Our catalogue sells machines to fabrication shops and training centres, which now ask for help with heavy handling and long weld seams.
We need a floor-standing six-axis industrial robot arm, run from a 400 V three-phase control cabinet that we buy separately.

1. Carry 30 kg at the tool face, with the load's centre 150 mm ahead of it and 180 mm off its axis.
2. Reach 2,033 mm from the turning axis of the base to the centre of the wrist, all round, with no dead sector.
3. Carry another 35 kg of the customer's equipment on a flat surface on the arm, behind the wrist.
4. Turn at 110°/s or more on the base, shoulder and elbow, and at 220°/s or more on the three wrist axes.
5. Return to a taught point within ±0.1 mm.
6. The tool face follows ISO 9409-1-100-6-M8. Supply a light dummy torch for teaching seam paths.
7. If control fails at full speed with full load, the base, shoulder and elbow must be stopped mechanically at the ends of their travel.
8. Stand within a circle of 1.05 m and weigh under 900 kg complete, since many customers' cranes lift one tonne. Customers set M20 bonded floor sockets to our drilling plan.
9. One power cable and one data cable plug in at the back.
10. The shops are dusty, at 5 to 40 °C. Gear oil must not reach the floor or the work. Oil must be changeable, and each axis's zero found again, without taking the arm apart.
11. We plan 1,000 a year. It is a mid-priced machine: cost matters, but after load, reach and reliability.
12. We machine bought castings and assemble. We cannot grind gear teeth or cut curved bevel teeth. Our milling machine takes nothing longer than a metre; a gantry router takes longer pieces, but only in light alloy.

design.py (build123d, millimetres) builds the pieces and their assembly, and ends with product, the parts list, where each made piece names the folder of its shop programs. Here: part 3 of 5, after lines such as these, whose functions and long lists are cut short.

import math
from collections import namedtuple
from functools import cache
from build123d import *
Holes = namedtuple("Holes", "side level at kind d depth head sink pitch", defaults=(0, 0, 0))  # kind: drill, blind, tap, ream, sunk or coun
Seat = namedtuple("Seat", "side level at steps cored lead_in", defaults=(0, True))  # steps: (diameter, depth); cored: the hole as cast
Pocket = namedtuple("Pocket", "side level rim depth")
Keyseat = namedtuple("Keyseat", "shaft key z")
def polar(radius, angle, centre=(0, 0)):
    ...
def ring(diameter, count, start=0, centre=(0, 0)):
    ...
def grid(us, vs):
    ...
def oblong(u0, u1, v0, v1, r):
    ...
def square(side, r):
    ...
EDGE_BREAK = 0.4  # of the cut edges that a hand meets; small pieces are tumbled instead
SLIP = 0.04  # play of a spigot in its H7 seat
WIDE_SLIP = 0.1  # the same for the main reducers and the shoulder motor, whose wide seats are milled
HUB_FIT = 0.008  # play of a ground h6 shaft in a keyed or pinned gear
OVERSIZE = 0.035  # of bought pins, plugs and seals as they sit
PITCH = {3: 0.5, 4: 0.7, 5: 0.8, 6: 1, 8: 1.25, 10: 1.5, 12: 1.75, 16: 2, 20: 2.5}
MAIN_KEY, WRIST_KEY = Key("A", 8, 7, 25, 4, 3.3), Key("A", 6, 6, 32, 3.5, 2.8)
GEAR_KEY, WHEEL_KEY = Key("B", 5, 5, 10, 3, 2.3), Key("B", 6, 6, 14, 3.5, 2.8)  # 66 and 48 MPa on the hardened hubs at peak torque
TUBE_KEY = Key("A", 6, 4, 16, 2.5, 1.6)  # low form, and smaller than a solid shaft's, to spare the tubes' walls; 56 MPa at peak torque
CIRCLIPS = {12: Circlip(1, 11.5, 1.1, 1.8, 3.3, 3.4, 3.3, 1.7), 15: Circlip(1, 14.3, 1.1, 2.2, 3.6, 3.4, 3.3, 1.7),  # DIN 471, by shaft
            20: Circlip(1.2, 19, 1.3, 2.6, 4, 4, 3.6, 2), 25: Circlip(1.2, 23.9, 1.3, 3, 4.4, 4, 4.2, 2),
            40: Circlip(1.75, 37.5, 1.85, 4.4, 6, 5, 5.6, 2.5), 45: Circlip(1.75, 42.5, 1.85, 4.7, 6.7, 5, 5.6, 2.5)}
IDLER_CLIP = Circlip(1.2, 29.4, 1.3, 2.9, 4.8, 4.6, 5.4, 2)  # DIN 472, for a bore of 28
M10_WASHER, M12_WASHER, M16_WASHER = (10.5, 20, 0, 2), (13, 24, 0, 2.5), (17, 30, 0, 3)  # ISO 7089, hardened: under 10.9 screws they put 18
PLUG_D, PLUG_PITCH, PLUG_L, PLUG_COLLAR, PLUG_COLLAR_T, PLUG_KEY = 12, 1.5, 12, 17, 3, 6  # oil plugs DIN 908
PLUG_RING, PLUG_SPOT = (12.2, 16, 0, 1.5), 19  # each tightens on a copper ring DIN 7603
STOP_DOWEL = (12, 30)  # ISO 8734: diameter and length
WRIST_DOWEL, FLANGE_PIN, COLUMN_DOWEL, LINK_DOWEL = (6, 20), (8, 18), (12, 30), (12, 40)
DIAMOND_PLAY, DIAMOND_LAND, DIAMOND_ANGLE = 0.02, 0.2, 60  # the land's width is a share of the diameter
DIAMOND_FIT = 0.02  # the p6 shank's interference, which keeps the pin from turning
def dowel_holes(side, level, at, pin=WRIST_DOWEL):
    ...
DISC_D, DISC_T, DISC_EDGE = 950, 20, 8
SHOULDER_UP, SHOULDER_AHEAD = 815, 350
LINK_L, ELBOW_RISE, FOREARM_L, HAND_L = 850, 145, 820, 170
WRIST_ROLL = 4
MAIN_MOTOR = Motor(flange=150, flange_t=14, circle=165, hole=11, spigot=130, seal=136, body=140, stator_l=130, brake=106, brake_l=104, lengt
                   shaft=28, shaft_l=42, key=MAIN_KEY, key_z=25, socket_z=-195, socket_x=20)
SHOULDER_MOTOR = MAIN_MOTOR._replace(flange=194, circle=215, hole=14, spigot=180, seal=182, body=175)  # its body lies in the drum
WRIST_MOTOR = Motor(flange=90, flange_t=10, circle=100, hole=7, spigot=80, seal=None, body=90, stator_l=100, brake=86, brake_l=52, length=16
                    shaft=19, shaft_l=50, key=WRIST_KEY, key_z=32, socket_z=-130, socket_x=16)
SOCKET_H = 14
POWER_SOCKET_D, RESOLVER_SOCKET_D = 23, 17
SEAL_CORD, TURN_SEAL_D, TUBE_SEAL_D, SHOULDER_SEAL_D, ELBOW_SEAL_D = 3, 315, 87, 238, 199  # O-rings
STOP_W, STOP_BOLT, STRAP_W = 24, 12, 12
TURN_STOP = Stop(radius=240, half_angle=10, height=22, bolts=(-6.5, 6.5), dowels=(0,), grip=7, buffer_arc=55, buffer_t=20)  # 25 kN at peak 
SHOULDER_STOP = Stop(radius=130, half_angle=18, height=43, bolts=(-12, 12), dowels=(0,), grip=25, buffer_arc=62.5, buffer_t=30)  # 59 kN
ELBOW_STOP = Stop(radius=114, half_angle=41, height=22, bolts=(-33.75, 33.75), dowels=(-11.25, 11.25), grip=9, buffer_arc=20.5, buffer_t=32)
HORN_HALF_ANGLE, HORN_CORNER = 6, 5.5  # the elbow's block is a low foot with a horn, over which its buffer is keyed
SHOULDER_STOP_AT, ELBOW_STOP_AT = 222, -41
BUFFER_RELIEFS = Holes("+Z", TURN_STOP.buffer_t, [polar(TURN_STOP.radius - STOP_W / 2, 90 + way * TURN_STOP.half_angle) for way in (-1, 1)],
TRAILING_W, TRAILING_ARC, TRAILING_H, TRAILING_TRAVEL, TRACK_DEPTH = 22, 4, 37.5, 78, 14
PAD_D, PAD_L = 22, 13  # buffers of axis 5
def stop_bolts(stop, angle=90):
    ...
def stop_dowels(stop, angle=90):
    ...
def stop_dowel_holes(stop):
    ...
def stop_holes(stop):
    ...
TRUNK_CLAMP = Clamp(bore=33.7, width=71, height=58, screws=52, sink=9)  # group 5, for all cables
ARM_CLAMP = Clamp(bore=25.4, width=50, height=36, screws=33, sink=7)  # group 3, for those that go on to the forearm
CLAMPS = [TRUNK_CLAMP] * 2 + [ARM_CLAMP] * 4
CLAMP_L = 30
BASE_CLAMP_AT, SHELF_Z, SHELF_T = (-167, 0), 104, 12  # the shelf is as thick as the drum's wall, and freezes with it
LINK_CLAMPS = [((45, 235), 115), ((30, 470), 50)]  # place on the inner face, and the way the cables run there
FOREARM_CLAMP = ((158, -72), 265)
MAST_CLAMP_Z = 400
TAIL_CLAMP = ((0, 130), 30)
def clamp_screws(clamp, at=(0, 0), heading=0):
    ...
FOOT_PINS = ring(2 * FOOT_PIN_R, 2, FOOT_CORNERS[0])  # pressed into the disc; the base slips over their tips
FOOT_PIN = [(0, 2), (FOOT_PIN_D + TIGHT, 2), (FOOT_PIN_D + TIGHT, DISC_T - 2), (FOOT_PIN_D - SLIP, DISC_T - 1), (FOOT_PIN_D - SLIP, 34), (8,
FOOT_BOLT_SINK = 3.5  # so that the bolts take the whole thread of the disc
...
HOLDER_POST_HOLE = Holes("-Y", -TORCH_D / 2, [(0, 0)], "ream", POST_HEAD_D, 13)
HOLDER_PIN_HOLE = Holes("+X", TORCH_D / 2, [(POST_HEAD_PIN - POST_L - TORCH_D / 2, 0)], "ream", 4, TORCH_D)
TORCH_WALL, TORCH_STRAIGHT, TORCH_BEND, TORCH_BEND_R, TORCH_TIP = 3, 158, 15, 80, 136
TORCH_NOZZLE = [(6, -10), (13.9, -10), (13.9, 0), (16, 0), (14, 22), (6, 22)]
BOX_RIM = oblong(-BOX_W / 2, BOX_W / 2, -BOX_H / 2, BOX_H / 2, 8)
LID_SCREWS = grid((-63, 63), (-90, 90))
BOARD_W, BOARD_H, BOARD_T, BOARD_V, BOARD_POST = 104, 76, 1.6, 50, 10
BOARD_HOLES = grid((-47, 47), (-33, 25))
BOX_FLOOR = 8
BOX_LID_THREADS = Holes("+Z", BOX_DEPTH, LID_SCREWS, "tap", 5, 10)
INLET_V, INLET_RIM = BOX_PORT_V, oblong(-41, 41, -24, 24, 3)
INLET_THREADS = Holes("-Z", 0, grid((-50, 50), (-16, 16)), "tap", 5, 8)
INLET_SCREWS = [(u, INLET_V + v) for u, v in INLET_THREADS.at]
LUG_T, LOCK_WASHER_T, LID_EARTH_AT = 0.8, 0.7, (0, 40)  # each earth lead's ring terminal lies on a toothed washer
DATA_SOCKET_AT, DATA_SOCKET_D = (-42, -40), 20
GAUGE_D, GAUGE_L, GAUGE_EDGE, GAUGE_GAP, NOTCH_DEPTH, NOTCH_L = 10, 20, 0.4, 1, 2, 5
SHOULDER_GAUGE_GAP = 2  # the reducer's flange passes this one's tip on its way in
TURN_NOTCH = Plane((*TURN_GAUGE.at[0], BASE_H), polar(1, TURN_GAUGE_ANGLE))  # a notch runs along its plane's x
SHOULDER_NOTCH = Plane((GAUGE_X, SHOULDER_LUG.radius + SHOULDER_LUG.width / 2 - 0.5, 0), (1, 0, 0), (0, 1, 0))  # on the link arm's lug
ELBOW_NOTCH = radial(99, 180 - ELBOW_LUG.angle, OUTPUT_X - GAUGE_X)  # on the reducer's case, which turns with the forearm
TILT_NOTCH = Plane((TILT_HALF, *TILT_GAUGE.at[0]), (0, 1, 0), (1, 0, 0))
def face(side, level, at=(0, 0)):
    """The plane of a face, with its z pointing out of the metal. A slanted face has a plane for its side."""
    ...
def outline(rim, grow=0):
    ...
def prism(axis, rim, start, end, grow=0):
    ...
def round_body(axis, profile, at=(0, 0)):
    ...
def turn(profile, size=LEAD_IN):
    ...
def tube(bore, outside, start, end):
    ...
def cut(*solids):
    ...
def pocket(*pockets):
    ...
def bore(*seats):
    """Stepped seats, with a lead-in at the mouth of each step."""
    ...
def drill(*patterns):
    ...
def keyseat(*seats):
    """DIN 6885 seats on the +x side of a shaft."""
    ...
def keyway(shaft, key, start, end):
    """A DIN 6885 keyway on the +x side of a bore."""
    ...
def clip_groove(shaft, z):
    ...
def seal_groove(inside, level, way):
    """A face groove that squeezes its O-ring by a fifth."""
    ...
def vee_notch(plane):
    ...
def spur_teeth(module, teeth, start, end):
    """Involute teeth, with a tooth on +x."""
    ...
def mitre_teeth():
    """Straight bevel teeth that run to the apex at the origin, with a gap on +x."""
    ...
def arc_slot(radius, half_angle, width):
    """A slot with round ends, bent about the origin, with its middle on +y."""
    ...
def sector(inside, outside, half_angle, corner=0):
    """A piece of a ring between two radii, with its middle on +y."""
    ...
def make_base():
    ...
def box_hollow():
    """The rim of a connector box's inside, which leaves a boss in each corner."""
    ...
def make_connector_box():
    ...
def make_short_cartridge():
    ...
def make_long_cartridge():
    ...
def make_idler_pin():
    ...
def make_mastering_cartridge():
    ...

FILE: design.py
def make_foot_pin():
    with BuildPart() as pin:
        turn(FOOT_PIN)
    return pin.part


def make_cable_liner():
    with BuildPart() as liner:
        turn(LINER)
    return liner.part


def pulley_rim():
    """Round-bottomed grooves whose flanks flare into rounded tips, with a tooth on +x."""
    bottom, tip, flare = PULLEY_D / 2 - GROOVE_DEPTH + GROOVE_R, PULLEY_D / 2 - GROOVE_TIP_R - 0.01, math.sin(math.radians(GROOVE_FLARE))
    aside = GROOVE_FLARE + math.degrees(math.asin((GROOVE_R + GROOVE_TIP_R - bottom * flare) / tip))
    groove = ((tip, -aside, GROOVE_TIP_R), (bottom, 0, -GROOVE_R), (tip, aside, GROOVE_TIP_R))
    return [(*polar(radius, 360 * (k + 0.5) / PULLEY_Z + off), r) for k in range(PULLEY_Z) for radius, off, r in groove]


def belt_grooves(start, end):
    cut(prism("Z", [(0, 0, PULLEY_D)], start, end) - prism("Z", pulley_rim(), start, end))


def tube_pulley(profile, seat):
    end = max(z for _, z in profile)
    with BuildPart() as pulley:
        turn(profile)
        belt_grooves(end - PULLEY_W, end)
        keyway(seat.shaft, seat.key, 0, end)
    return pulley.part


def make_roll_pulley():
    return tube_pulley(ROLL_PULLEY, ROLL_TUBE_KEYS[1])


def make_tilt_pulley():
    return tube_pulley(TILT_PULLEY, TILT_TUBE_KEYS[1])


# ======== Gears ========
# After hardening, the flanks of all wrist gears are lapped with their mates on the ground seats, which takes out the cutter's marks and what the quench
# has moved; mates are marked and stay together. The mitre teeth are straight, not spiral, and no flank is ground
def input_pinion(profile, module, teeth, span, neck=None):
    with BuildPart() as pinion:
        turn(profile)
        if neck:
            cut(round_body("Z", tube(neck[0], 2 * neck[0], *neck[1:])))
        spur_teeth(module, teeth, *span)
        keyway(MAIN_MOTOR.shaft, MAIN_MOTOR.key, *PINION_KEYWAY)
    return pinion.part


def make_turn_pinion():
    return input_pinion(TURN_PINION, TURN_MODULE, TURN_PINION_Z, TURN_PINION_TEETH)


def make_arm_pinion():
    return input_pinion(ARM_PINION, CRANK_MODULE, INPUT_Z, ARM_PINION_TEETH, ARM_PINION_NECK)


def make_tilt_pinion():
    with BuildPart() as pinion:
        turn(TILT_PINION)
        mitre_teeth()
        keyway(QUILL_SOCKET_D, TUBE_KEY, QUILL_SOCKET_Z, QUILL_END)
        clip_groove(QUILL_D, QUILL_CLIP)
    return pinion.part


def make_hand_pinion():
    with BuildPart() as pinion:
        turn(HAND_PINION)
        mitre_teeth()
        drill(HAND_PINION_PIN)
    return pinion.part


def mitre_shaft(reach):
    with BuildPart() as shaft:
        turn(mitre_shaft_profile(reach))
        mitre_teeth()
        keyseat(spur_key(reach))
        clip_groove(15, spur_end(reach))
    return shaft.part


def make_short_mitre_shaft():
    return mitre_shaft(SHORT_REACH)


def make_long_mitre_shaft():
    return mitre_shaft(LONG_REACH)


def keyed_gear(teeth, bore_d, hub, key):
    with BuildPart() as gear:
        turn(spur_profile(teeth, bore_d, hub))
        spur_teeth(SPUR_MODULE, teeth, hub, hub + SPUR_W)
        keyway(bore_d, key, 0, hub + SPUR_W)
    return gear.part


def make_spur_gear():
    return keyed_gear(SMALL_Z, 15, SPUR_HUB, GEAR_KEY)


def make_tilt_wheel():
    return keyed_gear(TILT_WHEEL_Z, WHEEL_BORE, WHEEL_HUB, WHEEL_KEY)


def idler(teeth):
    with BuildPart() as gear:
        turn(idler_profile(teeth))
        spur_teeth(SPUR_MODULE, teeth, IDLER_TEETH_Z, IDLER_TEETH_Z + SPUR_W)
        cut(round_body("Z", tube(0, IDLER_CLIP.groove, IDLER_BEARING_Z - IDLER_CLIP.width, IDLER_BEARING_Z)))
    return gear.part


def make_hand_idler():
    return idler(SMALL_Z)


def make_tilt_idler():
    return idler(TILT_IDLER_Z)


# ======== Milled pieces ========
def make_lantern():
    with BuildPart() as lantern:
        extrude(outline(square(WRIST_MOTOR.flange, 8)), LANTERN_L)
        turn([(0, -3), (WRIST_MOTOR.spigot - SLIP, -3), (WRIST_MOTOR.spigot - SLIP, 1), (0, 1)])
        bore(LANTERN_SEAT)
        drill(LANTERN_HOLES)
    return lantern.part


def make_trailing_stop():
    with BuildPart() as stop:
        extrude(arc_slot(TURN_STOP.radius, TRAILING_ARC, TRAILING_W - 0.3), TRAILING_H, dir=(0, 0, 1))
    return stop.part


def stop_outline(stop, corner=0):
    return sector(stop.radius - STOP_W / 2, stop.radius + STOP_W / 2, stop.half_angle, corner)


def horn_outline():
    return stop_outline(ELBOW_STOP._replace(half_angle=HORN_HALF_ANGLE), HORN_CORNER)


def stop_block(stop):
    with BuildPart() as block:
        extrude(stop_outline(stop), stop.height, dir=(0, 0, 1))
        drill(stop_holes(stop), stop_dowel_holes(stop))
    return block.part


def make_turn_stop():
    return stop_block(TURN_STOP)


def make_shoulder_stop():
    return stop_block(SHOULDER_STOP)


def make_elbow_stop():
    with BuildPart() as block:
        add(stop_block(ELBOW_STOP))
        extrude(Pos(Z=ELBOW_STOP.height) * horn_outline(), ELBOW_STOP.buffer_t, dir=(0, 0, 1))
    return block.part


# ======== Plates, covers and gaskets ========
def make_floor_disc():
    with BuildPart() as disc:
        with BuildSketch():
            Circle(DISC_D / 2)
        extrude(amount=DISC_T)
        fillet(disc.edges().sort_by(Axis.Z)[-1], DISC_EDGE)
        drill(DISC_THREADS, DISC_PIN_HOLES, DISC_ANCHOR_HOLES)
    return disc.part


def edges_broken(blank):
    """A plate that is too long for the tumbler is chamfered round both faces."""
    with BuildPart(mode=Mode.PRIVATE) as plate:
        add(blank)
        chamfer([edge for side in plate.faces().filter_by(Axis.Z) for edge in side.outer_wire().edges()], EDGE_BREAK)
    return plate.part


def make_top_plate():
    with BuildPart() as plate:
        add(edges_broken(prism("Z", PLATFORM_RIM, 0, PLATFORM_T)))
        drill(PLATFORM_HOLES)
    return plate.part


def make_link_cap():
    with BuildPart() as cap:
        with BuildSketch():
            Circle(RECESS_D / 2 - 1)
            Circle(3.3, mode=Mode.SUBTRACT)
        extrude(amount=CAP_T)
    return cap.part


def cover(rim, screws, hole, thickness=COVER_T, grow=0, opening=None):
    with BuildPart() as sheet:
        with BuildSketch():
            add(outline(rim, grow))
            with Locations(screws):
                Circle(hole / 2, mode=Mode.SUBTRACT)
            if opening:
                add(opening, mode=Mode.SUBTRACT)
        extrude(amount=thickness)
    return sheet.part


def motor_notch(motor):
    return motor.body / 2 - motor.circle * math.sqrt(0.125) + motor.hole


def motor_rim(motor):
    """The rim of a motor's body, with its cleared corners."""
    side, notch = motor.body / 2, motor_notch(motor)
    corner = [(side - 1, side - notch - 1, 1), (side - 2 * notch / 3, side - 2 * notch / 3, -notch / 3), (side - notch - 1, side - 1, 1)]
    return [(a * p, b * q, r) for a, b in ((1, 1), (-1, 1), (-1, -1), (1, -1)) for p, q, r in corner[::a * b]]


def hatch_openings(play):
    return [outline(rim, play) for rim in (motor_rim(MAIN_MOTOR), *([(*at, DRAIN_D / 2)] for at in BELL_OIL_PORTS.at))]


def make_hatch():
    return edges_broken(cover(FOREARM_HATCH.rim, HATCH_SCREWS, 5.5, grow=-1, opening=hatch_openings(1.5)))


def make_hatch_gasket():
    return cover(FOREARM_HATCH.rim, HATCH_SCREWS, 5.5, GASKET_SHEET, grow=-1, opening=hatch_openings(-0.25))  # it closes round the motor and the oil pipes


def make_cartridge_shim():
    return cover([(0, 0, CARTRIDGE_FLANGE / 2)], CARTRIDGE_BOLTS, 4.5, SHIM_T, opening=outline([(0, 0, CARTRIDGE_D / 2 + 0.25)]))


def make_near_cover():
    with BuildPart() as lid:
        add(cover(NEAR_RECESS.rim, NEAR_COVER_HOLES.at, NEAR_COVER_HOLES.d, NEAR_COVER_T, grow=-0.3))
        drill(NEAR_COVER_HOLES)
    return lid.part


def make_far_cover():
    return edges_broken(cover(FAR_CHEEK, FAR_COVER_HOLES.at, FAR_COVER_HOLES.d, FAR_COVER_T))


def make_power_lid():
    return cover(BOX_RIM, LID_SCREWS + INLET_SCREWS, 5.5, opening=[Pos(Y=INLET_V) * outline(INLET_RIM, 0.5), outline([(*LID_EARTH_AT, 3.3)])])


def make_data_lid():
    return cover(BOX_RIM, LID_SCREWS, 5.5, opening=outline([(*DATA_SOCKET_AT, DATA_SOCKET_D / 2 + 0.2)]))


def make_lid_gasket():
    return cover(BOX_RIM, LID_SCREWS, 5.5, GASKET_SHEET, opening=outline(box_hollow()))


def make_motor_plate():
    with BuildPart() as plate:
        with BuildSketch():
            RectangleRounded(SLIDE_W, WRIST_MOTOR.flange, 6)
            Circle(WRIST_MOTOR.spigot / 2 + 0.2, mode=Mode.SUBTRACT)
            with Locations(SLIDE_SLOTS):
                SlotCenterToCenter(SLIDE_TRAVEL, 7, rotation=90, mode=Mode.SUBTRACT)
        extrude(amount=SLIDE_T)
        drill(SLIDE_MOTOR_THREADS)
    return plate.part


def make_cable_mast():
    with BuildPart() as mast:
        extrude(outline(oblong(-MAST_W / 2, MAST_W / 2, MAST_FOOT, MAST_TOP, 5)), MAST_T)
        drill(MAST_HOLES, MAST_CLAMP_THREADS)
    return mast.part


def make_tail_bracket():
    with BuildPart() as bracket:
        with BuildSketch(Plane.YZ.offset(-TAIL_W / 2)) as side:
            Polygon((0, 0), (0, -TAIL_LEG), (TAIL_T, -TAIL_LEG), (TAIL_T, -TAIL_T), (TAIL_L, -TAIL_T), (TAIL_L, 0), align=None)
            fillet(side.vertices().sort_by_distance((TAIL_T, -TAIL_T, 0))[0], TAIL_T)
            fillet(side.vertices().sort_by_distance((0, 0, 0))[0], 2 * TAIL_T)
        extrude(amount=TAIL_W)
        drill(TAIL_HOLES, TAIL_CLAMP_THREADS)
    return bracket.part


def make_resolver_board():
    return cover(oblong(-BOARD_W / 2, BOARD_W / 2, -BOARD_H / 2, BOARD_H / 2, 2), BOARD_HOLES, 3.2, BOARD_T)


def make_buffer_pad():
    with BuildPart() as pad:
        with BuildSketch():
            Circle(PAD_D / 2)
        extrude(amount=PAD_L)
    return pad.part


def buffer_outline(stop):
    """On axes 1 and 3 both buffers are one piece, with a strap that passes inside the block or outside the horn. On axes 1 and 2 the wall round them guides them."""
    inside, outside = stop.radius - STOP_W / 2, stop.radius + STOP_W / 2
    with BuildSketch() as buffer:
        if stop is TURN_STOP:
            add(sector(inside - STRAP_W, outside, stop.half_angle + stop.buffer_arc))
            add(sector(inside, outside + STRAP_W, stop.half_angle), mode=Mode.SUBTRACT)
        elif stop is ELBOW_STOP:
            add(sector(inside, outside + STRAP_W, HORN_HALF_ANGLE + stop.buffer_arc))
            add(sector(inside - STRAP_W, outside, HORN_HALF_ANGLE, HORN_CORNER), mode=Mode.SUBTRACT)
        else:
            add(sector(inside, outside, stop.buffer_arc / 2))
    return buffer.sketch


def stop_buffer(stop, *reliefs):
    with BuildPart() as buffer:
        extrude(buffer_outline(stop), stop.buffer_t, dir=(0, 0, 1))
        drill(*reliefs)
    return buffer.part


def make_turn_buffer():
    return stop_buffer(TURN_STOP, BUFFER_RELIEFS)


def make_shoulder_buffer():
    return stop_buffer(SHOULDER_STOP)


def make_elbow_buffer():
    return stop_buffer(ELBOW_STOP)


# ======== Tool ========
def make_tool_adapter():
    with BuildPart() as adapter:
        turn(ADAPTER, 1)
        drill(ADAPTER_HOLES, ADAPTER_PIN_HOLE, ADAPTER_RIM_HOLES)
    return adapter.part


def make_tool_disc():
    with BuildPart() as disc:
        turn(TOOL_DISC, 1)
        drill(TOOL_DISC_THREADS, TOOL_DISC_HOLES)
    return disc.part


def make_tool_bracket():
    with BuildPart() as bracket:
        for rim, thickness in BRACKET_LAYERS:
            extrude(outline(rim), thickness)
        pocket(*BRACKET_BAYS)
        drill(BRACKET_THREADS, BRACKET_POST_HOLE, BRACKET_PIN_HOLE)
    return bracket.part


def make_torch_post():
    with BuildPart() as post:
        turn(TORCH_POST)
        drill(*POST_PIN_HOLES)
    return post.part


def make_torch_holder():
    with BuildPart() as holder:
        turn(TORCH_HOLDER)
        drill(HOLDER_POST_HOLE, HOLDER_PIN_HOLE)
    return holder.part


def make_torch_tube():
    with BuildPart() as torch:
        with BuildLine(Plane.YZ) as path:
            Line((0, 0), (0, TORCH_STRAIGHT))
            bend = CenterArc((-TORCH_BEND_R, TORCH_STRAIGHT), TORCH_BEND_R, 0, TORCH_BEND)
            Line(bend @ 1, bend @ 1 + (bend % 1) * TORCH_TIP)
        with BuildSketch():
            Circle(TORCH_D / 2)
            Circle(TORCH_D / 2 - TORCH_WALL, mode=Mode.SUBTRACT)
        sweep(path=path.line)
    return torch.part


def make_torch_nozzle():
    with BuildPart() as nozzle:
        turn(TORCH_NOZZLE)
    return nozzle.part


# ======== Bought units ========
def turned(profile):
    with BuildPart() as piece:
        turn(profile, 0.3)
    return piece.part


def notched(side, notch, start, end):
    """A motor's square body, with its corners cleared for the screws."""
    with BuildSketch(Plane.XY.offset(start)) as body:
        RectangleRounded(side, side, 3)
        with GridLocations(side, side, 2, 2):
            RectangleRounded(2 * notch, 2 * notch, notch / 3, mode=Mode.SUBTRACT)
    extrude(body.sketch, end - start)


def motor_key(motor):
    return Keyseat(motor.shaft, motor.key, motor.key_z)


def motor_stator(motor):
    """z = 0 is the flange's face, and the shaft points along +z."""
    with BuildPart() as stator:
        extrude(outline(square(motor.flange, motor.flange / 9)), -motor.flange_t)
        add(prism("Z", motor_rim(motor), -motor.stator_l, -motor.flange_t))
        turn(tube(0, motor.spigot - (WIDE_SLIP if motor is SHOULDER_MOTOR else SLIP), -1, 3.5))
        drill(Holes("+Z", 0, ring(motor.circle, 4, 45), "drill", motor.hole, motor.flange_t))
        cut(prism("Z", [(0, 0, 0.28 * motor.body + 0.5)], 10 - motor.stator_l, -20))
        Hole(motor.shaft / 2 + 0.05)
        if motor.seal:
            seal_groove(motor.seal, 0, 1)
    return stator.part


def motor_rotor(motor):
    core, rear = 0.56 * motor.body, 11 - motor.stator_l
    with BuildPart() as rotor:
        turn([(0, 6 - motor.length), (motor.shaft, 6 - motor.length), (motor.shaft, rear - 0.9), (core, rear - 0.9), (core, -20.1), (motor.shaft, -20.1),
              (motor.shaft, motor.shaft_l), (0, motor.shaft_l)])
        keyseat(motor_key(motor))
        if motor is not WRIST_MOTOR:
            drill(MOTOR_SHAFT_THREAD)
    return rotor.part


def motor_sockets(motor):
    """The mouths of the power and the resolver socket."""
    return [face("+Y", motor.brake / 2 + SOCKET_H, (way * motor.socket_x, motor.socket_z)) for way in (-1, 1)]


def motor_brake(motor):
    with BuildPart() as brake:
        notched(motor.brake, 14, -motor.stator_l - motor.brake_l, -motor.stator_l)
        Hole(motor.shaft / 2 + 0.3, motor.length)
        for mouth, d in zip(motor_sockets(motor), (POWER_SOCKET_D, RESOLVER_SOCKET_D)):
            add(mouth * round_body("Z", [(0, -SOCKET_H), (d, -SOCKET_H), (d, 0), (d - 3, 0), (d - 3, -1), (0, -1)]))
    return brake.part


def motor_resolver(motor):
    front = -motor.stator_l - motor.brake_l
    with BuildPart() as resolver:
        notched(motor.brake, 14, -motor.length, front)
        chamfer(resolver.faces().sort_by(Axis.Z)[0].edges(), 1.5)
        cut(prism("Z", [(0, 0, motor.shaft / 2 + 0.3)], 5 - motor.length, front))
    return resolver.part


def make_turn_case():
    with BuildPart() as case:
        turn(TURN_CASE)
        bore(*TURN_LIP_SEATS)
        cut(round_body("Z", tube(0, TURN_BEARING_D + 0.6, TURN_BEARING_Z[0] - 0.05, TURN_BEARING_Z[1] + 0.05)))
        pocket(Pocket("+Y", TURN_DRAIN.level + 1, [(*TURN_DRAIN.at[0], 10)], 1))
        drill(TURN_CASE_HOLES, TURN_DRAIN, TURN_DRAIN._replace(kind="drill", d=DRAIN_BORE, depth=20))
    return case.part


def make_turn_carrier():
    with BuildPart() as carrier:
        turn(TURN_CARRIER, 1)
        add(round_body("Z", tube(CABLE_BORE, TURN_BEARING_D, *TURN_BEARING_Z)))
        cut(round_body("Z", tube(100, 214, 28, TURN_CARRIER_TOP)), prism("Z", [(*TURN_MOTOR_AT, 28)], 22, TURN_CARRIER_TOP))
        seal_groove(TURN_SEAL_D, TURN_CARRIER_TOP, 1)
        seal_groove(TUBE_SEAL_D, TURN_CARRIER_TOP, 1)
        drill(TURN_CARRIER_HOLES, TURN_BOLT_SEATS, TURN_DOWEL_HOLES)
    return carrier.part


def make_turn_centre_gear():
    with BuildPart() as gear:
        turn(tube(100.1, TURN_MODULE * (TURN_WHEEL_Z + 2), 28.1, 51))
        spur_teeth(TURN_MODULE, TURN_WHEEL_Z, 28, 51)
    return gear.part


def crank_places(unit):
    return [Rot(Z=120 * k) * Pos(X=CRANK_MODULE * (INPUT_Z + unit.crank_z) / 2) * Rot(Z=180 + 180 / unit.crank_z) for k in range(3)]

def carrier_dowel_holes(unit):
    return dowel_holes("+Z", 0, [polar(unit.dowel_circle / 2, angle) for angle in CARRIER_DOWEL_ANGLES], LINK_DOWEL)


def reducer_carrier(unit, output_threads):
    with BuildPart() as carrier:
        turn([(0, -CARRIER_L + 10), (30, -CARRIER_L + 10), (30, -CARRIER_L), (unit.carrier - WIDE_SLIP, -CARRIER_L), (unit.carrier - WIDE_SLIP, 0), (0, 0)])
        cut(*(place * prism("Z", [(0, 0, CRANK_D / 2 + 0.05)], -CARRIER_L, -39.9) for place in crank_places(unit)))
        drill(output_threads, carrier_dowel_holes(unit))
    return carrier.part


def reducer_crank(unit):
    tip, front = CRANK_MODULE * (unit.crank_z + 2), CRANK_GEAR_Z + CRANK_GEAR_W
    with BuildPart() as crank:
        turn([(0, CRANK_GEAR_Z), (tip, CRANK_GEAR_Z), (tip, front), (CRANK_D, front), (CRANK_D, -40), (0, -40)], 0.3)
        spur_teeth(CRANK_MODULE, unit.crank_z, CRANK_GEAR_Z, front)
    return crank.part


def make_shoulder_case():
    with BuildPart() as case:
        turn(SHOULDER_REDUCER.case)
        bore(SHOULDER_LIP_SEAT)
        drill(Holes("+Z", -51, [(-y, z) for y, z in SHOULDER_CASE_BOLTS], "drill", 13.5, 22), dowel_holes("+Z", -51, stop_dowels(SHOULDER_STOP, 180 - SHOULDER_STOP_AT), STOP_DOWEL))
        seal_groove(SHOULDER_SEAL_D, -73, -1)
    return case.part


def make_elbow_case():
    with BuildPart() as case:
        turn(ELBOW_REDUCER.case)
        bore(ELBOW_LIP_SEAT)
        drill(Holes("+Z", -91, [(-y, z) for y, z in ELBOW_THREADS.at], "drill", 11, 16))
        vee_notch(ELBOW_NOTCH)
        seal_groove(ELBOW_SEAL_D, -107, -1)
    return case.part


def make_roll_case():
    with BuildPart() as case:
        turn(ROLL_CASE)
        drill(Holes("+Z", 12, ROLL_THREADS.at, "drill", 6.6, 12))
    return case.part


def make_roll_output():
    shaft, outside, width = ROLL_OUTPUT_SEAL
    with BuildPart() as output:
        turn(tube(shaft + 0.6, 116 - SLIP, 0.3, ROLL_OUTPUT_THREADS.level))
        bore(Seat("+Z", ROLL_OUTPUT_THREADS.level, (0, 0), [(outside, width + 3)]), Seat("-Z", 0.3, (0, 0), [(ROLL_CAM_D + 0.6, ROLL_CAM_W)]))
        drill(ROLL_OUTPUT_THREADS)
    return output.part


def make_roll_input():
    end = ROLL_OUTPUT_THREADS.level - 1
    with BuildPart() as hub:
        turn([(45, -44), (ROLL_INPUT_SEAL[0], -44), (ROLL_INPUT_SEAL[0], 0.3), (ROLL_CAM_D, 0.3), (ROLL_CAM_D, ROLL_CAM_W), (ROLL_OUTPUT_SEAL[0], ROLL_CAM_W),
              (ROLL_OUTPUT_SEAL[0], end), (34, end), (34, -13), (45, -13)])
        keyway(45, TUBE_KEY, -44, -13)
    return hub.part


def make_wrist_case():
    with BuildPart() as case:
        turn(WRIST_CASE)
        drill(WRIST_CASE_HOLES)
    return case.part


def make_wrist_carrier():
    with BuildPart() as carrier:
        turn(WRIST_CARRIER)
        drill(WRIST_CARRIER_HOLES, WRIST_CARRIER_THREADS, WRIST_CARRIER_DOWEL_HOLES)
    return carrier.part


def make_tilt_input():
    start, shoulder = TILT_OUTPUT_X + 18.2, spur_end(LONG_REACH) - SPUR_W - WHEEL_HUB
    with BuildPart() as shaft:
        turn([(0, start), (30, start), (30, start + 5.6), (26, start + 5.6), (26, shoulder), (WHEEL_BORE - HUB_FIT, shoulder), (WHEEL_BORE - HUB_FIT, LONG_REACH + 18), (0, LONG_REACH + 18)])
        keyseat(WHEEL_KEYSEAT)
        clip_groove(WHEEL_BORE, spur_end(LONG_REACH))
    return shaft.part


def make_hand_input():
    start, end, floor = LONG_REACH + CARTRIDGE_T, HAND_OUTPUT - 18.2, LONG_REACH + 19
    with BuildPart() as hub:
        turn([(15, start), (24, start), (24, start + 1), (26, start + 1), (26, end - 5.6), (30, end - 5.6), (30, end), (0, end), (0, floor), (15, floor)])
        keyway(15, GEAR_KEY, start, floor)
    return hub.part


def make_motor_pulley():
    with BuildPart() as pulley:
        turn([(WRIST_MOTOR.shaft, 0), (PULLEY_HUB, 0), (PULLEY_HUB, 8), (68, 8), (68, 9.5), (PULLEY_D, 9.5), (PULLEY_D, 9.5 + PULLEY_W), (68, 9.5 + PULLEY_W),
              (68, 28), (WRIST_MOTOR.shaft, 28)], 0.3)
        belt_grooves(9.5, 9.5 + PULLEY_W)
        keyway(WRIST_MOTOR.shaft, WRIST_MOTOR.key, 0, 28)
        drill(*PULLEY_SET_THREADS)
    return pulley.part


def timing_belt(span, phase):
    """Round a pulley at the origin, which is turned by phase, and one that lies span below it."""
    half_turn, land = math.pi * PULLEY_R, PULLEY_R - BELT_LAND
    tooth = ((-TOOTH_BASE / 2, land - TOOTH_FILLET, TOOTH_FILLET), (0, land - TOOTH_H + TOOTH_R, -TOOTH_R), (TOOTH_BASE / 2, land - TOOTH_FILLET, TOOTH_FILLET))
    loop, inside = 2 * (half_turn + span), []
    for k in range(round(loop / BELT_PITCH)):
        for along, radius, r in tooth:
            lower, s = divmod(((k + 0.5) * BELT_PITCH + along + PULLEY_R * math.radians(phase)) % loop, loop / 2)
            u, v = polar(radius, math.degrees(s / PULLEY_R)) if s < half_turn else (-radius, half_turn - s)
            inside.append((-u, -span - v, r) if lower else (u, v, r))
    with BuildPart() as belt:
        with BuildSketch(Plane.XY.offset(-BELT_W / 2)):
            add(outline([(0, 0, PULLEY_R), (0, -span, PULLEY_R)], BELT_BACK))
            add(outline(inside), mode=Mode.SUBTRACT)
        extrude(amount=BELT_W)
    return belt.part


@cache
def bearing_rings(bore_d, outside, width):
    """The inner ring, and the outer ring with the balls' room, which stands back from the faces."""
    race, land = bore_d + 0.32 * (outside - bore_d), outside - 0.32 * (outside - bore_d)
    outer = [(land, 0), (outside, 0), (outside, width), (land, width), (land, width - 0.4), (race + 0.4, width - 0.4), (race + 0.4, 0.4), (land, 0.4)]
    return turned(tube(bore_d, race, 0, width)), turned(outer)


def lip_seal(shaft, outside, width):
    return turned([(shaft, width - 2), (shaft + 3, width - 2), (shaft + 3, width - 1.5), (outside - 4, width - 1.5), (outside - 4, 0),
                   (outside + OVERSIZE, 0), (outside + OVERSIZE, width), (shaft, width)])


@cache
def o_ring(inside, cord=SEAL_CORD):
    with BuildPart() as seal:
        Torus((inside + cord) / 2, cord / 2)
    return seal.part


def laid_o_ring(groove):
    with BuildPart() as seal:
        path = outline(groove.rim).outer_wire()
        with BuildSketch(Plane(path @ 0, z_dir=path % 0)):
            Circle(COVER_CORD / 2)
        sweep(path=path)
    return seal.part


def hexagon(across, start, end, mode=Mode.ADD):
    with BuildSketch(Plane.XY.offset(start)) as flats:
        RegularPolygon(across / 2, 6, major_radius=False)
    extrude(flats.sketch, end - start, mode=mode)


HEADS = {  # by thread: diameter, height, key
    "ISO4762": {3: (5.5, 3, 2.5), 4: (7, 4, 3), 5: (8.5, 5, 4), 6: (10, 6, 5), 8: (13, 8, 6), 10: (16, 10, 8), 12: (18, 12, 10), 16: (24, 16, 14)},
    "ISO7380": {4: (7.6, 2.2, 2.5), 5: (9.5, 2.75, 3), 6: (10.5, 3.3, 4)},
    "ISO10642": {4: (8.96, 2.48, 2.5), 6: (13.44, 3.72, 4), 8: (17.92, 4.96, 5), 20: (40.32, 10.16, 12)},
}


@cache
def screw(name):
    standard, size, *_ = name.split()
    d, length = map(int, size[1:].split("x"))
    head, high, key = HEADS[standard][d]
    top = 0 if standard == "ISO10642" else high
    shape = {"ISO4762": [(d, 0), (head, 0), (head, 0.9 * high), (head - 0.18 * d, high)],
             "ISO7380": [(d, 0), (head, 0), (head, 0.15 * high), (0.9 * head, 0.4 * high), (0.7 * head, 0.75 * high), (0.5 * head, high)],
             "ISO10642": [(d, -high), (head, 0)]}[standard]
    with BuildPart() as bolt:
        add(round_body("Z", [(0, -length), (d - 1, -length), (d, 0.5 - length), *shape, (0, top)]))
        hexagon(key, top - 0.55 * high, top, Mode.SUBTRACT)
    return bolt.part


def set_screw(d, length, key):
    with BuildPart() as grub:
        turn([(0, -length), (d, -length), (d, 0), (0, 0)])
        hexagon(key, -0.4 * length, 0, Mode.SUBTRACT)
    return grub.part


def plug_stud():
    neck, relief = PLUG_D - 1.6 * PLUG_PITCH, -1.5 * PLUG_PITCH
    return [(0, -PLUG_L), (PLUG_D, -PLUG_L), (PLUG_D, relief), (neck, relief), (neck, 0)]


def make_oil_plug():
    with BuildPart() as plug:
        turn([*plug_stud(), (PLUG_COLLAR, 0), (PLUG_COLLAR, PLUG_COLLAR_T), (0, PLUG_COLLAR_T)], 0.3)
        hexagon(PLUG_KEY, -4, PLUG_COLLAR_T, Mode.SUBTRACT)
    return plug.part


@cache
def dowel(d, length):
    with BuildPart() as pin:
        Cylinder(d / 2, length, align=(Align.CENTER, Align.CENTER, Align.MIN))
        chamfer(pin.edges().filter_by(GeomType.CIRCLE), 0.1 * d)
    return pin.part


@cache
def diamond_pin(d, length):
    """The lower half is a round shank; the head bears on two lands, toward +y and -y."""
    head, land, slope = d - DIAMOND_PLAY, DIAMOND_LAND * d, math.tan(math.radians(DIAMOND_ANGLE / 2))
    tip = (math.sqrt(head ** 2 - land ** 2) + land / slope) / 2
    with BuildPart() as pin:
        with BuildSketch(Plane.XY.offset(length / 2)):
            Circle(head / 2)
            Polygon((tip * slope, 0), (0, tip), (-tip * slope, 0), (0, -tip), align=None, mode=Mode.INTERSECT)
        extrude(amount=length / 2)
        Cylinder((d + DIAMOND_FIT) / 2, length / 2, align=(Align.CENTER, Align.CENTER, Align.MIN))
        add(dowel(d + DIAMOND_FIT, length), mode=Mode.INTERSECT)
    return pin.part


@cache
def parallel_key(size):
    with BuildPart() as key:
        with BuildSketch():
            SlotOverall(size.length, size.width) if size.form == "A" else Rectangle(size.length, size.width)
        extrude(amount=size.height)
        chamfer(key.faces().sort_by(Axis.Z)[0].edges() + key.faces().sort_by(Axis.Z)[-1].edges(), 0.3)
    return key.part


def key_in(seat):
    return Pos(seat.shaft / 2 - seat.key.in_shaft, 0, seat.z) * Rot(Y=90) * parallel_key(seat.key)


@cache
def circlip(shaft):
    size = CIRCLIPS[shaft]
    floor, eye = size.groove / 2, size.groove / 2 + size.lug - size.hole
    with BuildPart() as clip:
        with BuildSketch():
            with Locations((0.2 * size.back, 0)):
                Circle(floor + 0.8 * size.back)
            Rectangle(shaft, size.gap + 2 * size.lug_w, align=(Align.MAX, Align.CENTER))
            Circle(floor + size.lug, mode=Mode.INTERSECT)
            Circle(floor, mode=Mode.SUBTRACT)
            Rectangle(shaft, size.gap, align=(Align.MAX, Align.CENTER), mode=Mode.SUBTRACT)
            with Locations(plier_holes(size, eye)):
                Circle(size.hole / 2, mode=Mode.SUBTRACT)
        extrude(amount=size.thickness)
    return clip.part


@cache
def bore_circlip(size):
    floor, eye = size.groove / 2, size.groove / 2 - size.lug + size.hole
    with BuildPart() as clip:
        with BuildSketch():
            Circle(floor + 1)
            with Locations((-0.2 * size.back, 0)):
                Circle(floor - 0.8 * size.back, mode=Mode.SUBTRACT)
            Rectangle(floor, size.gap + 2 * size.lug_w, align=(Align.MAX, Align.CENTER))
            Circle(floor, mode=Mode.INTERSECT)
            Circle(floor - size.lug, mode=Mode.SUBTRACT)
            Rectangle(size.groove, size.gap, align=(Align.MAX, Align.CENTER), mode=Mode.SUBTRACT)
            with Locations(plier_holes(size, eye)):
                Circle(size.hole / 2, mode=Mode.SUBTRACT)
        extrude(amount=size.thickness)
    return clip.part


def plier_holes(size, radius):
    across = (size.gap + size.lug_w) / 2
    return grid([-math.sqrt(radius ** 2 - across ** 2)], (-across, across))


def standoff(d, length, stud, across):
    up, down = (Align.CENTER, Align.CENTER, Align.MIN), (Align.CENTER, Align.CENTER, Align.MAX)
    with BuildPart() as post:
        Cylinder(0.59 * across, length, align=up)
        chamfer(post.edges().filter_by(GeomType.CIRCLE), 0.08 * across)
        with BuildSketch():
            RegularPolygon(across / 2, 6, major_radius=False, rotation=30)
        extrude(amount=length, mode=Mode.INTERSECT)
        with Locations((0, 0, length)):
            Cylinder(d / 2, 2 * d, align=down, mode=Mode.SUBTRACT)
        Cylinder(d / 2 - 0.65 * PITCH[d], 1.5 * PITCH[d], align=down)
        with Locations((0, 0, -1.5 * PITCH[d])):
            Cylinder(d / 2, stud - 1.5 * PITCH[d], align=down)
        chamfer(post.edges().group_by(Axis.Z)[0], 0.6 * PITCH[d])
    return post.part


def make_drain_pipe():
    with BuildPart() as pipe:
        turn([*plug_stud(), (DRAIN_D, 0), (DRAIN_D, DRAIN_L), (PLUG_D, DRAIN_L), (PLUG_D, DRAIN_L - 15), (9, DRAIN_L - 15), (9, 3), (0, 3)], 0.3)
        hexagon(PLUG_KEY, -PLUG_L, 3, Mode.SUBTRACT)
    return pipe.part


def clamp_half(clamp):
    with BuildPart() as half:
        extrude(outline(oblong(-CLAMP_L / 2, CLAMP_L / 2, -clamp.width / 2, clamp.width / 2, 4)), clamp.height / 2)
        cut(prism("X", [(0, clamp.height / 2, clamp.bore / 2)], -CLAMP_L, CLAMP_L))
        drill(Holes("-Z", 0, clamp_screws(clamp), "counterbored", 6.6, clamp.height / 2, 11, clamp.sink))
    return half.part


def make_power_inlet():
    with BuildPart() as inlet:
        extrude(outline(oblong(-57, 57, -29, 29, 5)), INLET_THREADS.depth)
        add(prism("Z", INLET_RIM, -8, 28))
        cut(prism("Z", INLET_RIM, 12, 28, grow=-2.5))
        drill(INLET_THREADS)
    return inlet.part


def make_data_socket():
    with BuildPart() as socket:
        turn([(0, -11), (DATA_SOCKET_D, -11), (DATA_SOCKET_D, 0), (23, 0), (23, 22), (19, 22), (19, 10), (0, 10)])
        hexagon(26, 0, 4)
    return socket.part


def hex_nut(d, across, height):
    with BuildPart() as nut:
        hexagon(across, 0, height)
        Hole(d / 2)
    return nut.part


def make_lock_washer():
    with BuildPart() as washer:
        with BuildSketch():
            Circle(5.5)
            Circle(3.2, mode=Mode.SUBTRACT)
            with PolarLocations(5.5, 8):
                Rectangle(2.4, 1.6, mode=Mode.SUBTRACT)
        extrude(amount=LOCK_WASHER_T)
    return washer.part


# ======== Places ========
def on(side, level, at=(0, 0), angle=0):
    return face(side, level, at).location * Rot(Z=angle)


def over(place, holes, lift=0):
    """A place above each hole."""
    return [place * on(holes.side, holes.level, at) * Pos(Z=lift) for at in holes.at]


def clocked(place, holes, pin, centre=(0, 0)):
    """A place for a diamond pin in each hole, half sunk, with its x along the radius."""
    middle, *mouths = (face(holes.side, holes.level, at) for at in (centre, *holes.at))
    return [place * Plane(mouth.origin, mouth.origin - middle.origin, mouth.z_dir).location * Pos(Z=-pin[1] / 2) for mouth in mouths]


def bottomed(place, seat):
    """A place on the floor of a seat."""
    return place * on(seat.side, seat.level, seat.at) * Pos(Z=-seat.steps[-1][1])


def stop_ends(place, stop):
    return [place * Rot(Z=way * (stop.half_angle + stop.buffer_arc / 2)) * Pos(Z=stop.height - stop.buffer_t) for way in (-1, 1)]


def clamp_place(side, level, at, heading):
    seat = face(side, level, at)
    return Plane(seat.origin, face(side, level, polar(1, heading, at)).origin - seat.origin, seat.z_dir).location


FLIP, IN_GROOVE = Rot(X=180), Pos(Z=-0.4 * SEAL_CORD)
AT_BASE, AT_COLUMN = Pos(Z=DISC_T), Pos(Z=COLUMN_Z)
AT_LINK = Pos(0, -SHOULDER_AHEAD, DISC_T + SHOULDER_UP)
AT_FOREARM = AT_LINK * Pos(Z=LINK_L)
AT_CENTRE = AT_FOREARM * Pos(0, -FOREARM_L, ELBOW_RISE)
AT_WRIST = AT_CENTRE * Rot(Y=WRIST_ROLL)
AT_NECK = AT_FOREARM * on("-Y", FOREARM_FRONT, (0, ELBOW_RISE))
AT_SLEEVE = AT_WRIST * on("-Y", FORK_REAR + SLEEVE_L)
AT_NOSE = AT_WRIST * on("-Y", -NOSE_AT)
AT_FLANGE = AT_CENTRE * on("-Y", -HAND_L)
AT_TOOL_DISC = AT_FLANGE * Pos(Z=ADAPTER_T)
AT_BRACKET = AT_TOOL_DISC * Pos(Z=TOOL_DISC_T)
AT_HOLDER = AT_BRACKET * Pos(POST_X, BRACKET_POST_HOLE.level + POST_L + TORCH_D / 2, TOOL_HEAD_T / 2)
AT_TORCH = AT_HOLDER * Pos(Z=14)
AT_NOZZLE = AT_TORCH * Pos(0, -TORCH_BEND_R, TORCH_STRAIGHT) * Rot(X=TORCH_BEND) * Pos(0, TORCH_BEND_R, TORCH_TIP)
AT_PEDESTAL = AT_FOREARM * Pos(PLATFORM_AT)
AT_BELL = AT_FOREARM * on("+X", BELL_X)
AT_MAST = AT_COLUMN * on("+Y", MAST_Y)
AT_TAIL = AT_FOREARM * Pos(0, FOREARM_REAR, TAIL_Z)
AT_BOXES = [AT_BASE * on("+Y", BOX_Y, (x, BOX_Z)) for x in (-BOX_X, BOX_X)]
AT_LIDS = [box * Pos(Z=BOX_DEPTH + GASKET_T) for box in AT_BOXES]
AT_INLET, AT_DATA_SOCKET = AT_LIDS[0] * Pos(0, INLET_V, COVER_T), AT_LIDS[1] * Pos(*DATA_SOCKET_AT, COVER_T)
AT_BOARD = AT_BOXES[1] * Pos(0, BOARD_V, BOX_FLOOR + BOARD_POST)
AT_UNIT = {1: AT_BASE * Pos(Z=BASE_SEAT_Z), 2: AT_LINK * on("-X", OUTPUT_X), 3: AT_FOREARM * on("-X", OUTPUT_X), 4: AT_NECK * Pos(Z=ROLL_SEAT_Z),
           5: AT_WRIST * on("-X", TILT_OUTPUT_X), 6: AT_WRIST * on("-Y", -HAND_OUTPUT)}
AT_ROLL_TUBE = AT_FOREARM * on("+Y", ROLL_TUBE_Y[0], (0, ELBOW_RISE))
AT_SHAFTS = AT_WRIST * on("+Y", FOREARM_L, angle=HALF_TOOTH)  # its z is the forearm's y
AT_TILT_TUBE, AT_HAND_SHAFT = (AT_SHAFTS * Pos(Z=front) for front, _ in (TILT_TUBE_Y, HAND_SHAFT_Y))
AT_TILT_PINION, AT_HAND_PINION = (AT_SHAFTS * Pos(Z=apex - FOREARM_L) for apex in (TILT_APEX, HAND_APEX))
AT_COUPLING = AT_SHAFTS * Pos(Z=HAND_SHAFT_Y[1] - 20) * Rot(Z=90)
AT_SHORT = [AT_WRIST * on("-X", 0, (y, 0)) for y in (HAND_APEX, 0)]  # axis 6: transfer shaft and cross shaft
AT_LONG = [AT_WRIST * on("+X", 0, (TILT_APEX, 0)), AT_WRIST * on("-Y", 0, angle=HALF_TOOTH)]  # axis 5 transfer shaft, axis 6 input
CARTRIDGES = [(place, SHORT_REACH) for place in AT_SHORT] + [(place, LONG_REACH) for place in AT_LONG]
AT_TILT_INPUT = AT_WRIST * on("+X", 0)
AT_IDLERS = over(AT_WRIST, NEAR_PIN_HOLE) + over(AT_WRIST, FAR_PIN_HOLE)
AT_MOTOR = {1: AT_COLUMN * on("-Z", TURN_MOTOR_Z, TURN_MOTOR_AT, -90), 2: AT_LINK * on("-X", MOTOR_X, angle=90 + COLUMN_SLOPE), 3: AT_FOREARM * on("-X", MOTOR_X, angle=90),
            **{axis: AT_FOREARM * on("-Y", WRIST_MOTOR_Y[axis] + (LANTERN_L if axis == 6 else SLIDE_T), (0, z), -90) for axis, z in WRIST_MOTOR_Z.items()}}
AT_ROTOR = {1: AT_COLUMN * on("-Z", TURN_MOTOR_Z, TURN_MOTOR_AT, -TURN_MOTOR_ANGLE), 2: AT_LINK * on("-X", MOTOR_X), 3: AT_FOREARM * on("-X", MOTOR_X),
            4: AT_MOTOR[4], **{axis: AT_MOTOR[axis] * Rot(Z=180 - WRIST_ROLL - HALF_TOOTH) for axis in (5, 6)}}
AT_SLIDES = [AT_FOREARM * on("+Y", WRIST_MOTOR_Y[axis], (0, WRIST_MOTOR_Z[axis])) for axis in (4, 5)]
AT_PULLEYS = [AT_ROTOR[4] * Pos(Z=WRIST_MOTOR_Y[4] + SLIDE_T - BELT_Y[4] - PULLEY_MIDDLE), AT_ROTOR[5] * Pos(Z=WRIST_MOTOR_Y[5] + SLIDE_T - BELT_Y[5] + PULLEY_MIDDLE) * FLIP]
AT_SLIDE_WASHERS = [at for holes in SLIDE_THREADS for at in over(AT_FOREARM, holes, SLIDE_T)]
AT_SET_SCREWS = [place * on(holes.side, WRIST_MOTOR.shaft / 2 + rise + SET_SCREW_L, holes.at[0])
                 for place in AT_PULLEYS for holes, rise in zip(PULLEY_SET_THREADS, (0, WRIST_KEY.height - WRIST_KEY.in_shaft))]
AT_CLAMPS = [AT_BASE * clamp_place("-Z", SHELF_Z, BASE_CLAMP_AT, 270), AT_MAST * clamp_place("+Z", MAST_T, (0, MAST_CLAMP_Z), 90),
             *(AT_LINK * clamp_place("+X", LINK_X, *clamp) for clamp in LINK_CLAMPS), AT_FOREARM * clamp_place("-X", -FOREARM_HALF, *FOREARM_CLAMP),
             AT_TAIL * clamp_place("-Z", -TAIL_T, *TAIL_CLAMP)]
AT_TURN_STOP = AT_COLUMN * FLIP
AT_SHOULDER_STOP = AT_UNIT[2] * Pos(Z=-51) * Rot(Z=90 - SHOULDER_STOP_AT)
AT_ELBOW_STOP = AT_FOREARM * on("-X", -FOREARM_HALF, angle=90 - ELBOW_STOP_AT)
AT_PADS = [over(AT_WRIST, seat, -seat.depth)[0] for seat in TILT_PAD_SEATS]
AT_STOP_DOWELS = [at for place, stop in ((AT_TURN_STOP, TURN_STOP), (AT_SHOULDER_STOP, SHOULDER_STOP), (AT_ELBOW_STOP, ELBOW_STOP))
                  for at in over(place, stop_dowel_holes(stop), -STOP_DOWEL[1] / 2)]
AT_COLUMN_DOWELS = clocked(AT_UNIT[1], TURN_DOWEL_HOLES, COLUMN_DOWEL)
AT_LINK_DOWELS = [at for axis, unit in ((2, SHOULDER_REDUCER), (3, ELBOW_REDUCER)) for at in clocked(AT_UNIT[axis], carrier_dowel_holes(unit), LINK_DOWEL)]
ON_RING = Pos(Z=PLUG_RING[-1])
AT_PIPES = over(AT_UNIT[1], TURN_DRAIN) + over(AT_BELL, BELL_OIL_PORTS)
AT_PIPE_ENDS = [place * ON_RING * Pos(Z=DRAIN_L) for place in AT_PIPES]
AT_PLUGS = [AT_PIPE_ENDS[0], *over(AT_COLUMN, TURN_FILLER), *over(AT_COLUMN, SHOULDER_OIL_PORTS), *AT_PIPE_ENDS[1:],
            *(over(AT_WRIST, port)[0] for port in (*FORK_OIL_PORTS, TILT_FILLER)), *over(AT_NECK, ROLL_FILLER)]
AT_GAUGES = [place * notch.location * Pos(Z=gap + GAUGE_L) for place, notch, gap in (  # pressed into the bare castings on a stepped anvil
    (AT_BASE, TURN_NOTCH, GAUGE_GAP), (AT_LINK, SHOULDER_NOTCH, SHOULDER_GAUGE_GAP), (AT_UNIT[3], ELBOW_NOTCH, GAUGE_GAP),
    (AT_WRIST, TILT_NOTCH, GAUGE_GAP))]
AT_TILT_SEAL, AT_SUPPORT_BEARING = (AT_WRIST * on("-X", depth - TILT_HALF) for _, depth in TILT_NEAR_SEAT.steps[:2])
AT_WRIST_DOWELS = [at for place, holes in ((AT_SLEEVE, SLEEVE_DOWEL_HOLES), (AT_WRIST, TILT_OUTPUT_DOWEL_HOLES), (AT_WRIST, TILT_NOSE_DOWEL_HOLES),
                                           (AT_FLANGE, FLANGE_DOWEL_HOLES)) for at in clocked(place, holes, WRIST_DOWEL)]
AT_WRIST_DOWELS += clocked(AT_FOREARM, FOREARM_DOWEL_HOLES, WRIST_DOWEL, NECK_PILOT.at)
AT_EARTHS = [*over(AT_BASE, BASE_EARTH_THREAD), *over(AT_COLUMN, COLUMN_EARTH_THREAD), *over(AT_LINK, LINK_EARTH_THREAD), *over(AT_FOREARM, FOREARM_EARTH_THREAD),
             AT_LIDS[0] * on("-Z", 0, LID_EARTH_AT)]
AT_CLAMP_SCREWS = [[place * Pos(*at, clamp.height - clamp.sink) for at in clamp_screws(clamp)] for place, clamp in zip(AT_CLAMPS, CLAMPS)]

BEARINGS = {  # name: sizes, places
    "Web bearing": ((45, 68, 12), [AT_ROLL_TUBE * Pos(Z=ROLL_TUBE_L - 36)]),
    "Tube bearing": ((25, 37, 7), [AT_TILT_TUBE * Pos(Z=TILT_TUBE_L - 29)]),
    "Quill bearing": ((QUILL_D, 52, 7), [AT_TILT_PINION * Pos(Z=z) for z in QUILL_BEARINGS]),
    "Shaft bearing": ((HAND_PINION_BORE, 24, 6), [AT_TILT_PINION * Pos(Z=MITRE_FRONT)]),
    "Spigot bearing": ((10, 22, 6), [AT_HAND_SHAFT]),
    "Cartridge bearing": ((15, 32, 9), [place * Pos(Z=z) for place, reach in CARTRIDGES for z in (CARTRIDGE_FRONT, reach + CARTRIDGE_T - 9)]),
    "Idler bearing": ((12, 28, IDLER_BEARING_W), [place * Pos(Z=IDLER_BEARING_Z) for place in AT_IDLERS]),
    "Support bearing": (SUPPORT_BEARING, [AT_SUPPORT_BEARING]),
}
SCREWS = {  # name: standard, places
    "Foot bolt": ("ISO10642 M20x40", over(AT_BASE, BASE_FOOT_HOLES, -FOOT_BOLT_SINK)),
    "Turn case screw": ("ISO4762 M12x45 10.9", over(AT_UNIT[1], TURN_CASE_HOLES)),
    "Column bolt": ("ISO4762 M16x140 10.9", over(AT_UNIT[1], TURN_CARRIER_HOLES, -TURN_CARRIER_HOLES.sink)),  # steel on steel; at 110 kN each they pass 17800 N m
    "Turn stop screw": ("ISO4762 M12x20 10.9", over(AT_COLUMN, TURN_STOP_THREADS, TURN_STOP.grip)),
    "Turn pinion screw": ("ISO4762 M6x45", [AT_ROTOR[1] * Pos(Z=TURN_PINION_TEETH[1])]),
    "Arm pinion screw": ("ISO4762 M6x55", [AT_ROTOR[axis] * Pos(Z=ARM_PINION_TEETH[1]) for axis in (2, 3)]),
    "Main motor screw": ("ISO4762 M10x30", over(AT_COLUMN, TURN_MOTOR_THREADS, MAIN_MOTOR.flange_t) + over(AT_BELL, BELL_THREADS, MAIN_MOTOR.flange_t)),
    "Shoulder motor screw": ("ISO4762 M12x30", over(AT_COLUMN, SHOULDER_MOTOR_THREADS, SHOULDER_MOTOR.flange_t)),
    "Shoulder case screw": ("ISO4762 M12x45 10.9", over(AT_COLUMN, SHOULDER_THREADS, 22)[:-2]),
    "Shoulder stop screw": ("ISO4762 M12x70 10.9", [AT_SHOULDER_STOP * Pos(*at, SHOULDER_STOP.grip) for at in stop_bolts(SHOULDER_STOP)]),
    "Elbow stop screw": ("ISO4762 M12x35 10.9", over(AT_FOREARM, ELBOW_STOP_THREADS, ELBOW_STOP.grip)),
    "Shoulder bolt": ("ISO4762 M16x65 10.9", over(AT_LINK, LINK_SHOULDER_HOLES, M16_WASHER[-1])),  # at 90 kN each they pass 10700 N m
    "Elbow case screw": ("ISO4762 M10x55 10.9", over(AT_BELL, BELL_HOLES, M10_WASHER[-1])),
    "Elbow bolt": ("ISO4762 M12x60 10.9", over(AT_LINK, LINK_ELBOW_HOLES, M12_WASHER[-1])),  # at 55 kN, 6500 N m
    "Cap screw": ("ISO7380 M6x12", over(AT_LINK, LINK_POST_THREADS, CAP_POST + CAP_T)),
    "Neck screw": ("ISO4762 M10x55 10.9", over(AT_NECK, NECK_HOLES, M10_WASHER[-1])),
    "Roll case screw": ("ISO4762 M6x25 10.9", over(AT_NECK, ROLL_THREADS, 12)),
    "Sleeve screw": ("ISO4762 M8x60 10.9", over(AT_SLEEVE, SLEEVE_HOLES, -SLEEVE_HOLES.sink)),
    "Wrist motor screw": ("ISO4762 M6x16", [at for place in AT_SLIDES for at in over(place, SLIDE_MOTOR_THREADS, WRIST_MOTOR.flange_t)]),
    "Motor plate screw": ("ISO4762 M6x20", [place * Pos(Z=WASHER_T) for place in AT_SLIDE_WASHERS]),
    "Lantern screw": ("ISO4762 M6x85", over(AT_FOREARM, LANTERN_THREADS, LANTERN_L + WRIST_MOTOR.flange_t)),
    "Hatch screw": ("ISO7380 M5x12", over(AT_FOREARM, HATCH_THREADS, GASKET_T + COVER_T)),
    "Fork screw": ("ISO4762 M10x140 10.9", over(AT_WRIST, FORK_HOLES, M10_WASHER[-1] - FORK_HOLES.sink)),
    "Cartridge screw": ("ISO10642 M4x12", [at for place, reach in CARTRIDGES for at in over(place, cartridge_holes(reach))]),
    "Wrist case screw": ("ISO4762 M5x20 10.9", over(AT_WRIST, TILT_THREADS, 10) + over(AT_NOSE, NOSE_THREADS, 10)),
    "Tilt carrier screw": ("ISO4762 M8x50 10.9", over(AT_UNIT[5], WRIST_CARRIER_HOLES, -WRIST_CARRIER_HOLES.sink)),
    "Near cover screw": ("ISO10642 M4x12", over(AT_WRIST, NEAR_COVER_THREADS, NEAR_COVER_T)),
    "Far cover screw": ("ISO7380 M4x16", over(AT_WRIST, FAR_COVER_THREADS, FAR_COVER_T)),
    "Cartridge cap": ("ISO7380 M5x8", AT_GAUGES),
    "Nose screw": ("ISO4762 M6x25 10.9", over(AT_NOSE, NOSE_HOLES, -NOSE_HOLES.sink)),
    "Flange screw": ("ISO4762 M8x16 10.9", over(AT_FLANGE, FLANGE_HOLES, -FLANGE_HOLES.sink)),
    "Adapter screw": ("ISO10642 M8x25", over(AT_FLANGE, ADAPTER_HOLES)),
    "Tool disc screw": ("ISO4762 M4x16", over(AT_TOOL_DISC, TOOL_DISC_THREADS, ADAPTER_T)),
    "Bracket screw": ("ISO10642 M6x16", over(AT_TOOL_DISC, TOOL_DISC_HOLES)),
    "Pedestal screw": ("ISO4762 M8x20", over(AT_PEDESTAL, PEDESTAL_HOLES, -PEDESTAL_HOLES.sink)),
    "Top plate screw": ("ISO10642 M8x35", over(AT_PEDESTAL, PEDESTAL_THREADS, PLATFORM_T)),
    "Mast screw": ("ISO4762 M8x20", over(AT_MAST, MAST_HOLES)),
    "Tail screw": ("ISO4762 M6x16", over(AT_TAIL, TAIL_HOLES)),
    "Shelf clamp screw": ("ISO4762 M6x60", AT_CLAMP_SCREWS[0]),
    "Mast clamp screw": ("ISO4762 M6x55", AT_CLAMP_SCREWS[1]),
    "Arm clamp screw": ("ISO4762 M6x40", sum(AT_CLAMP_SCREWS[2:5], [])),
    "Plate clamp screw": ("ISO4762 M6x35", AT_CLAMP_SCREWS[5]),
    "Earth screw": ("ISO4762 M6x12", [place * Pos(Z=LOCK_WASHER_T + LUG_T) for place in AT_EARTHS]),
    "Box screw": ("ISO4762 M6x16", over(AT_BASE, BASE_BOX_THREADS, BOX_FLOOR)),
    "Board screw": ("ISO4762 M3x6", [AT_BOARD * Pos(*at, BOARD_T) for at in BOARD_HOLES]),
    "Inlet screw": ("ISO4762 M5x10", over(AT_INLET, INLET_THREADS, COVER_T)),
    "Lid screw": ("ISO7380 M5x12", [at for box in AT_BOXES for at in over(box, BOX_LID_THREADS, GASKET_T + COVER_T)]),
}


def screws(name):
    standard, places = SCREWS[name]
    return [place * screw(standard) for place in places]


def rings(name, which):
    sizes, places = BEARINGS[name]
    return [place * bearing_rings(*sizes)[which] for place in places]


if __name__ == "__main__":
    MAIN, WRIST = (1, 2, 3), (4, 5, 6)
    MOTORS = {1: ("Main", 1), 2: ("Shoulder", 1), 3: ("Main", 2), 4: ("Wrist", 1), 5: ("Wrist", 2), 6: ("Wrist", 3)}  # by axis: kind and copy
    main_stator, main_rotor, main_brake, main_resolver = (make(MAIN_MOTOR) for make in (motor_stator, motor_rotor, motor_brake, motor_resolver))
    wrist_stator, wrist_rotor, wrist_brake, wrist_resolver = (make(WRIST_MOTOR) for make in (motor_stator, motor_rotor, motor_brake, motor_resolver))
    shoulder_crank, elbow_crank, wrist_case, wrist_carrier = reducer_crank(SHOULDER_REDUCER), reducer_crank(ELBOW_REDUCER), make_wrist_case(), make_wrist_carrier()
    short_cartridge, long_cartridge, short_shaft, long_shaft = make_short_cartridge(), make_long_cartridge(), make_short_mitre_shaft(), make_long_mitre_shaft()
    arm_pinion, spur_gear, idler_pin, motor_pulley = make_arm_pinion(), make_spur_gear(), make_idler_pin(), make_motor_pulley()
    connector_box, lid_gasket, link_cap = make_connector_box(), make_lid_gasket(), make_link_cap()
    trunk_half, arm_half = clamp_half(TRUNK_CLAMP), clamp_half(ARM_CLAMP)
    buffer_pad, gauge, foot_pin, oil_plug = make_buffer_pad(), make_mastering_cartridge(), make_foot_pin(), make_oil_plug()
    shoulder_buffer, drain_pipe, cartridge_shim = make_shoulder_buffer(), make_drain_pipe(), make_cartridge_shim()
    motor_plate, washer = make_motor_plate(), round_body("Z", tube(6.4, 12, 0, WASHER_T))
    hard_washer, plug_ring = (round_body("Z", tube(*size)) for size in (M10_WASHER, PLUG_RING))
    turn_seal, shoulder_seal, elbow_seal = (lip_seal(shaft - WIDE_SLIP, *size) for shaft, *size in (TURN_LIP_SEAL, SHOULDER_LIP_SEAL, ELBOW_LIP_SEAL))
    core_plug = turned([(0, -10), (WINDOW_D + OVERSIZE, -10), (WINDOW_D + OVERSIZE, 0), (WINDOW_D - 3, 0), (WINDOW_D - 3, -8.5), (0, -8.5)])
    assembly = Compound(children=[
        AT_BASE * make_base(),  # Base-1
        Pos() * make_floor_disc(),  # Floor disc-1
        *[Pos(at) * foot_pin for at in FOOT_PINS],  # Foot pin
        AT_BASE * Pos(Z=BASE_CHANNEL_Z - TRACK_DEPTH) * make_trailing_stop(),  # Trailing stop-1
        *[place * buffer_pad for place in AT_PADS],  # Buffer pad
        *[place * connector_box for place in AT_BOXES],  # Connector box
        *[place * Pos(Z=BOX_DEPTH) * lid_gasket for place in AT_BOXES],  # Lid gasket
        AT_LIDS[0] * make_power_lid(),  # Power lid-1
        AT_LIDS[1] * make_data_lid(),  # Data lid-1
        AT_INLET * make_power_inlet(),  # Power inlet-1
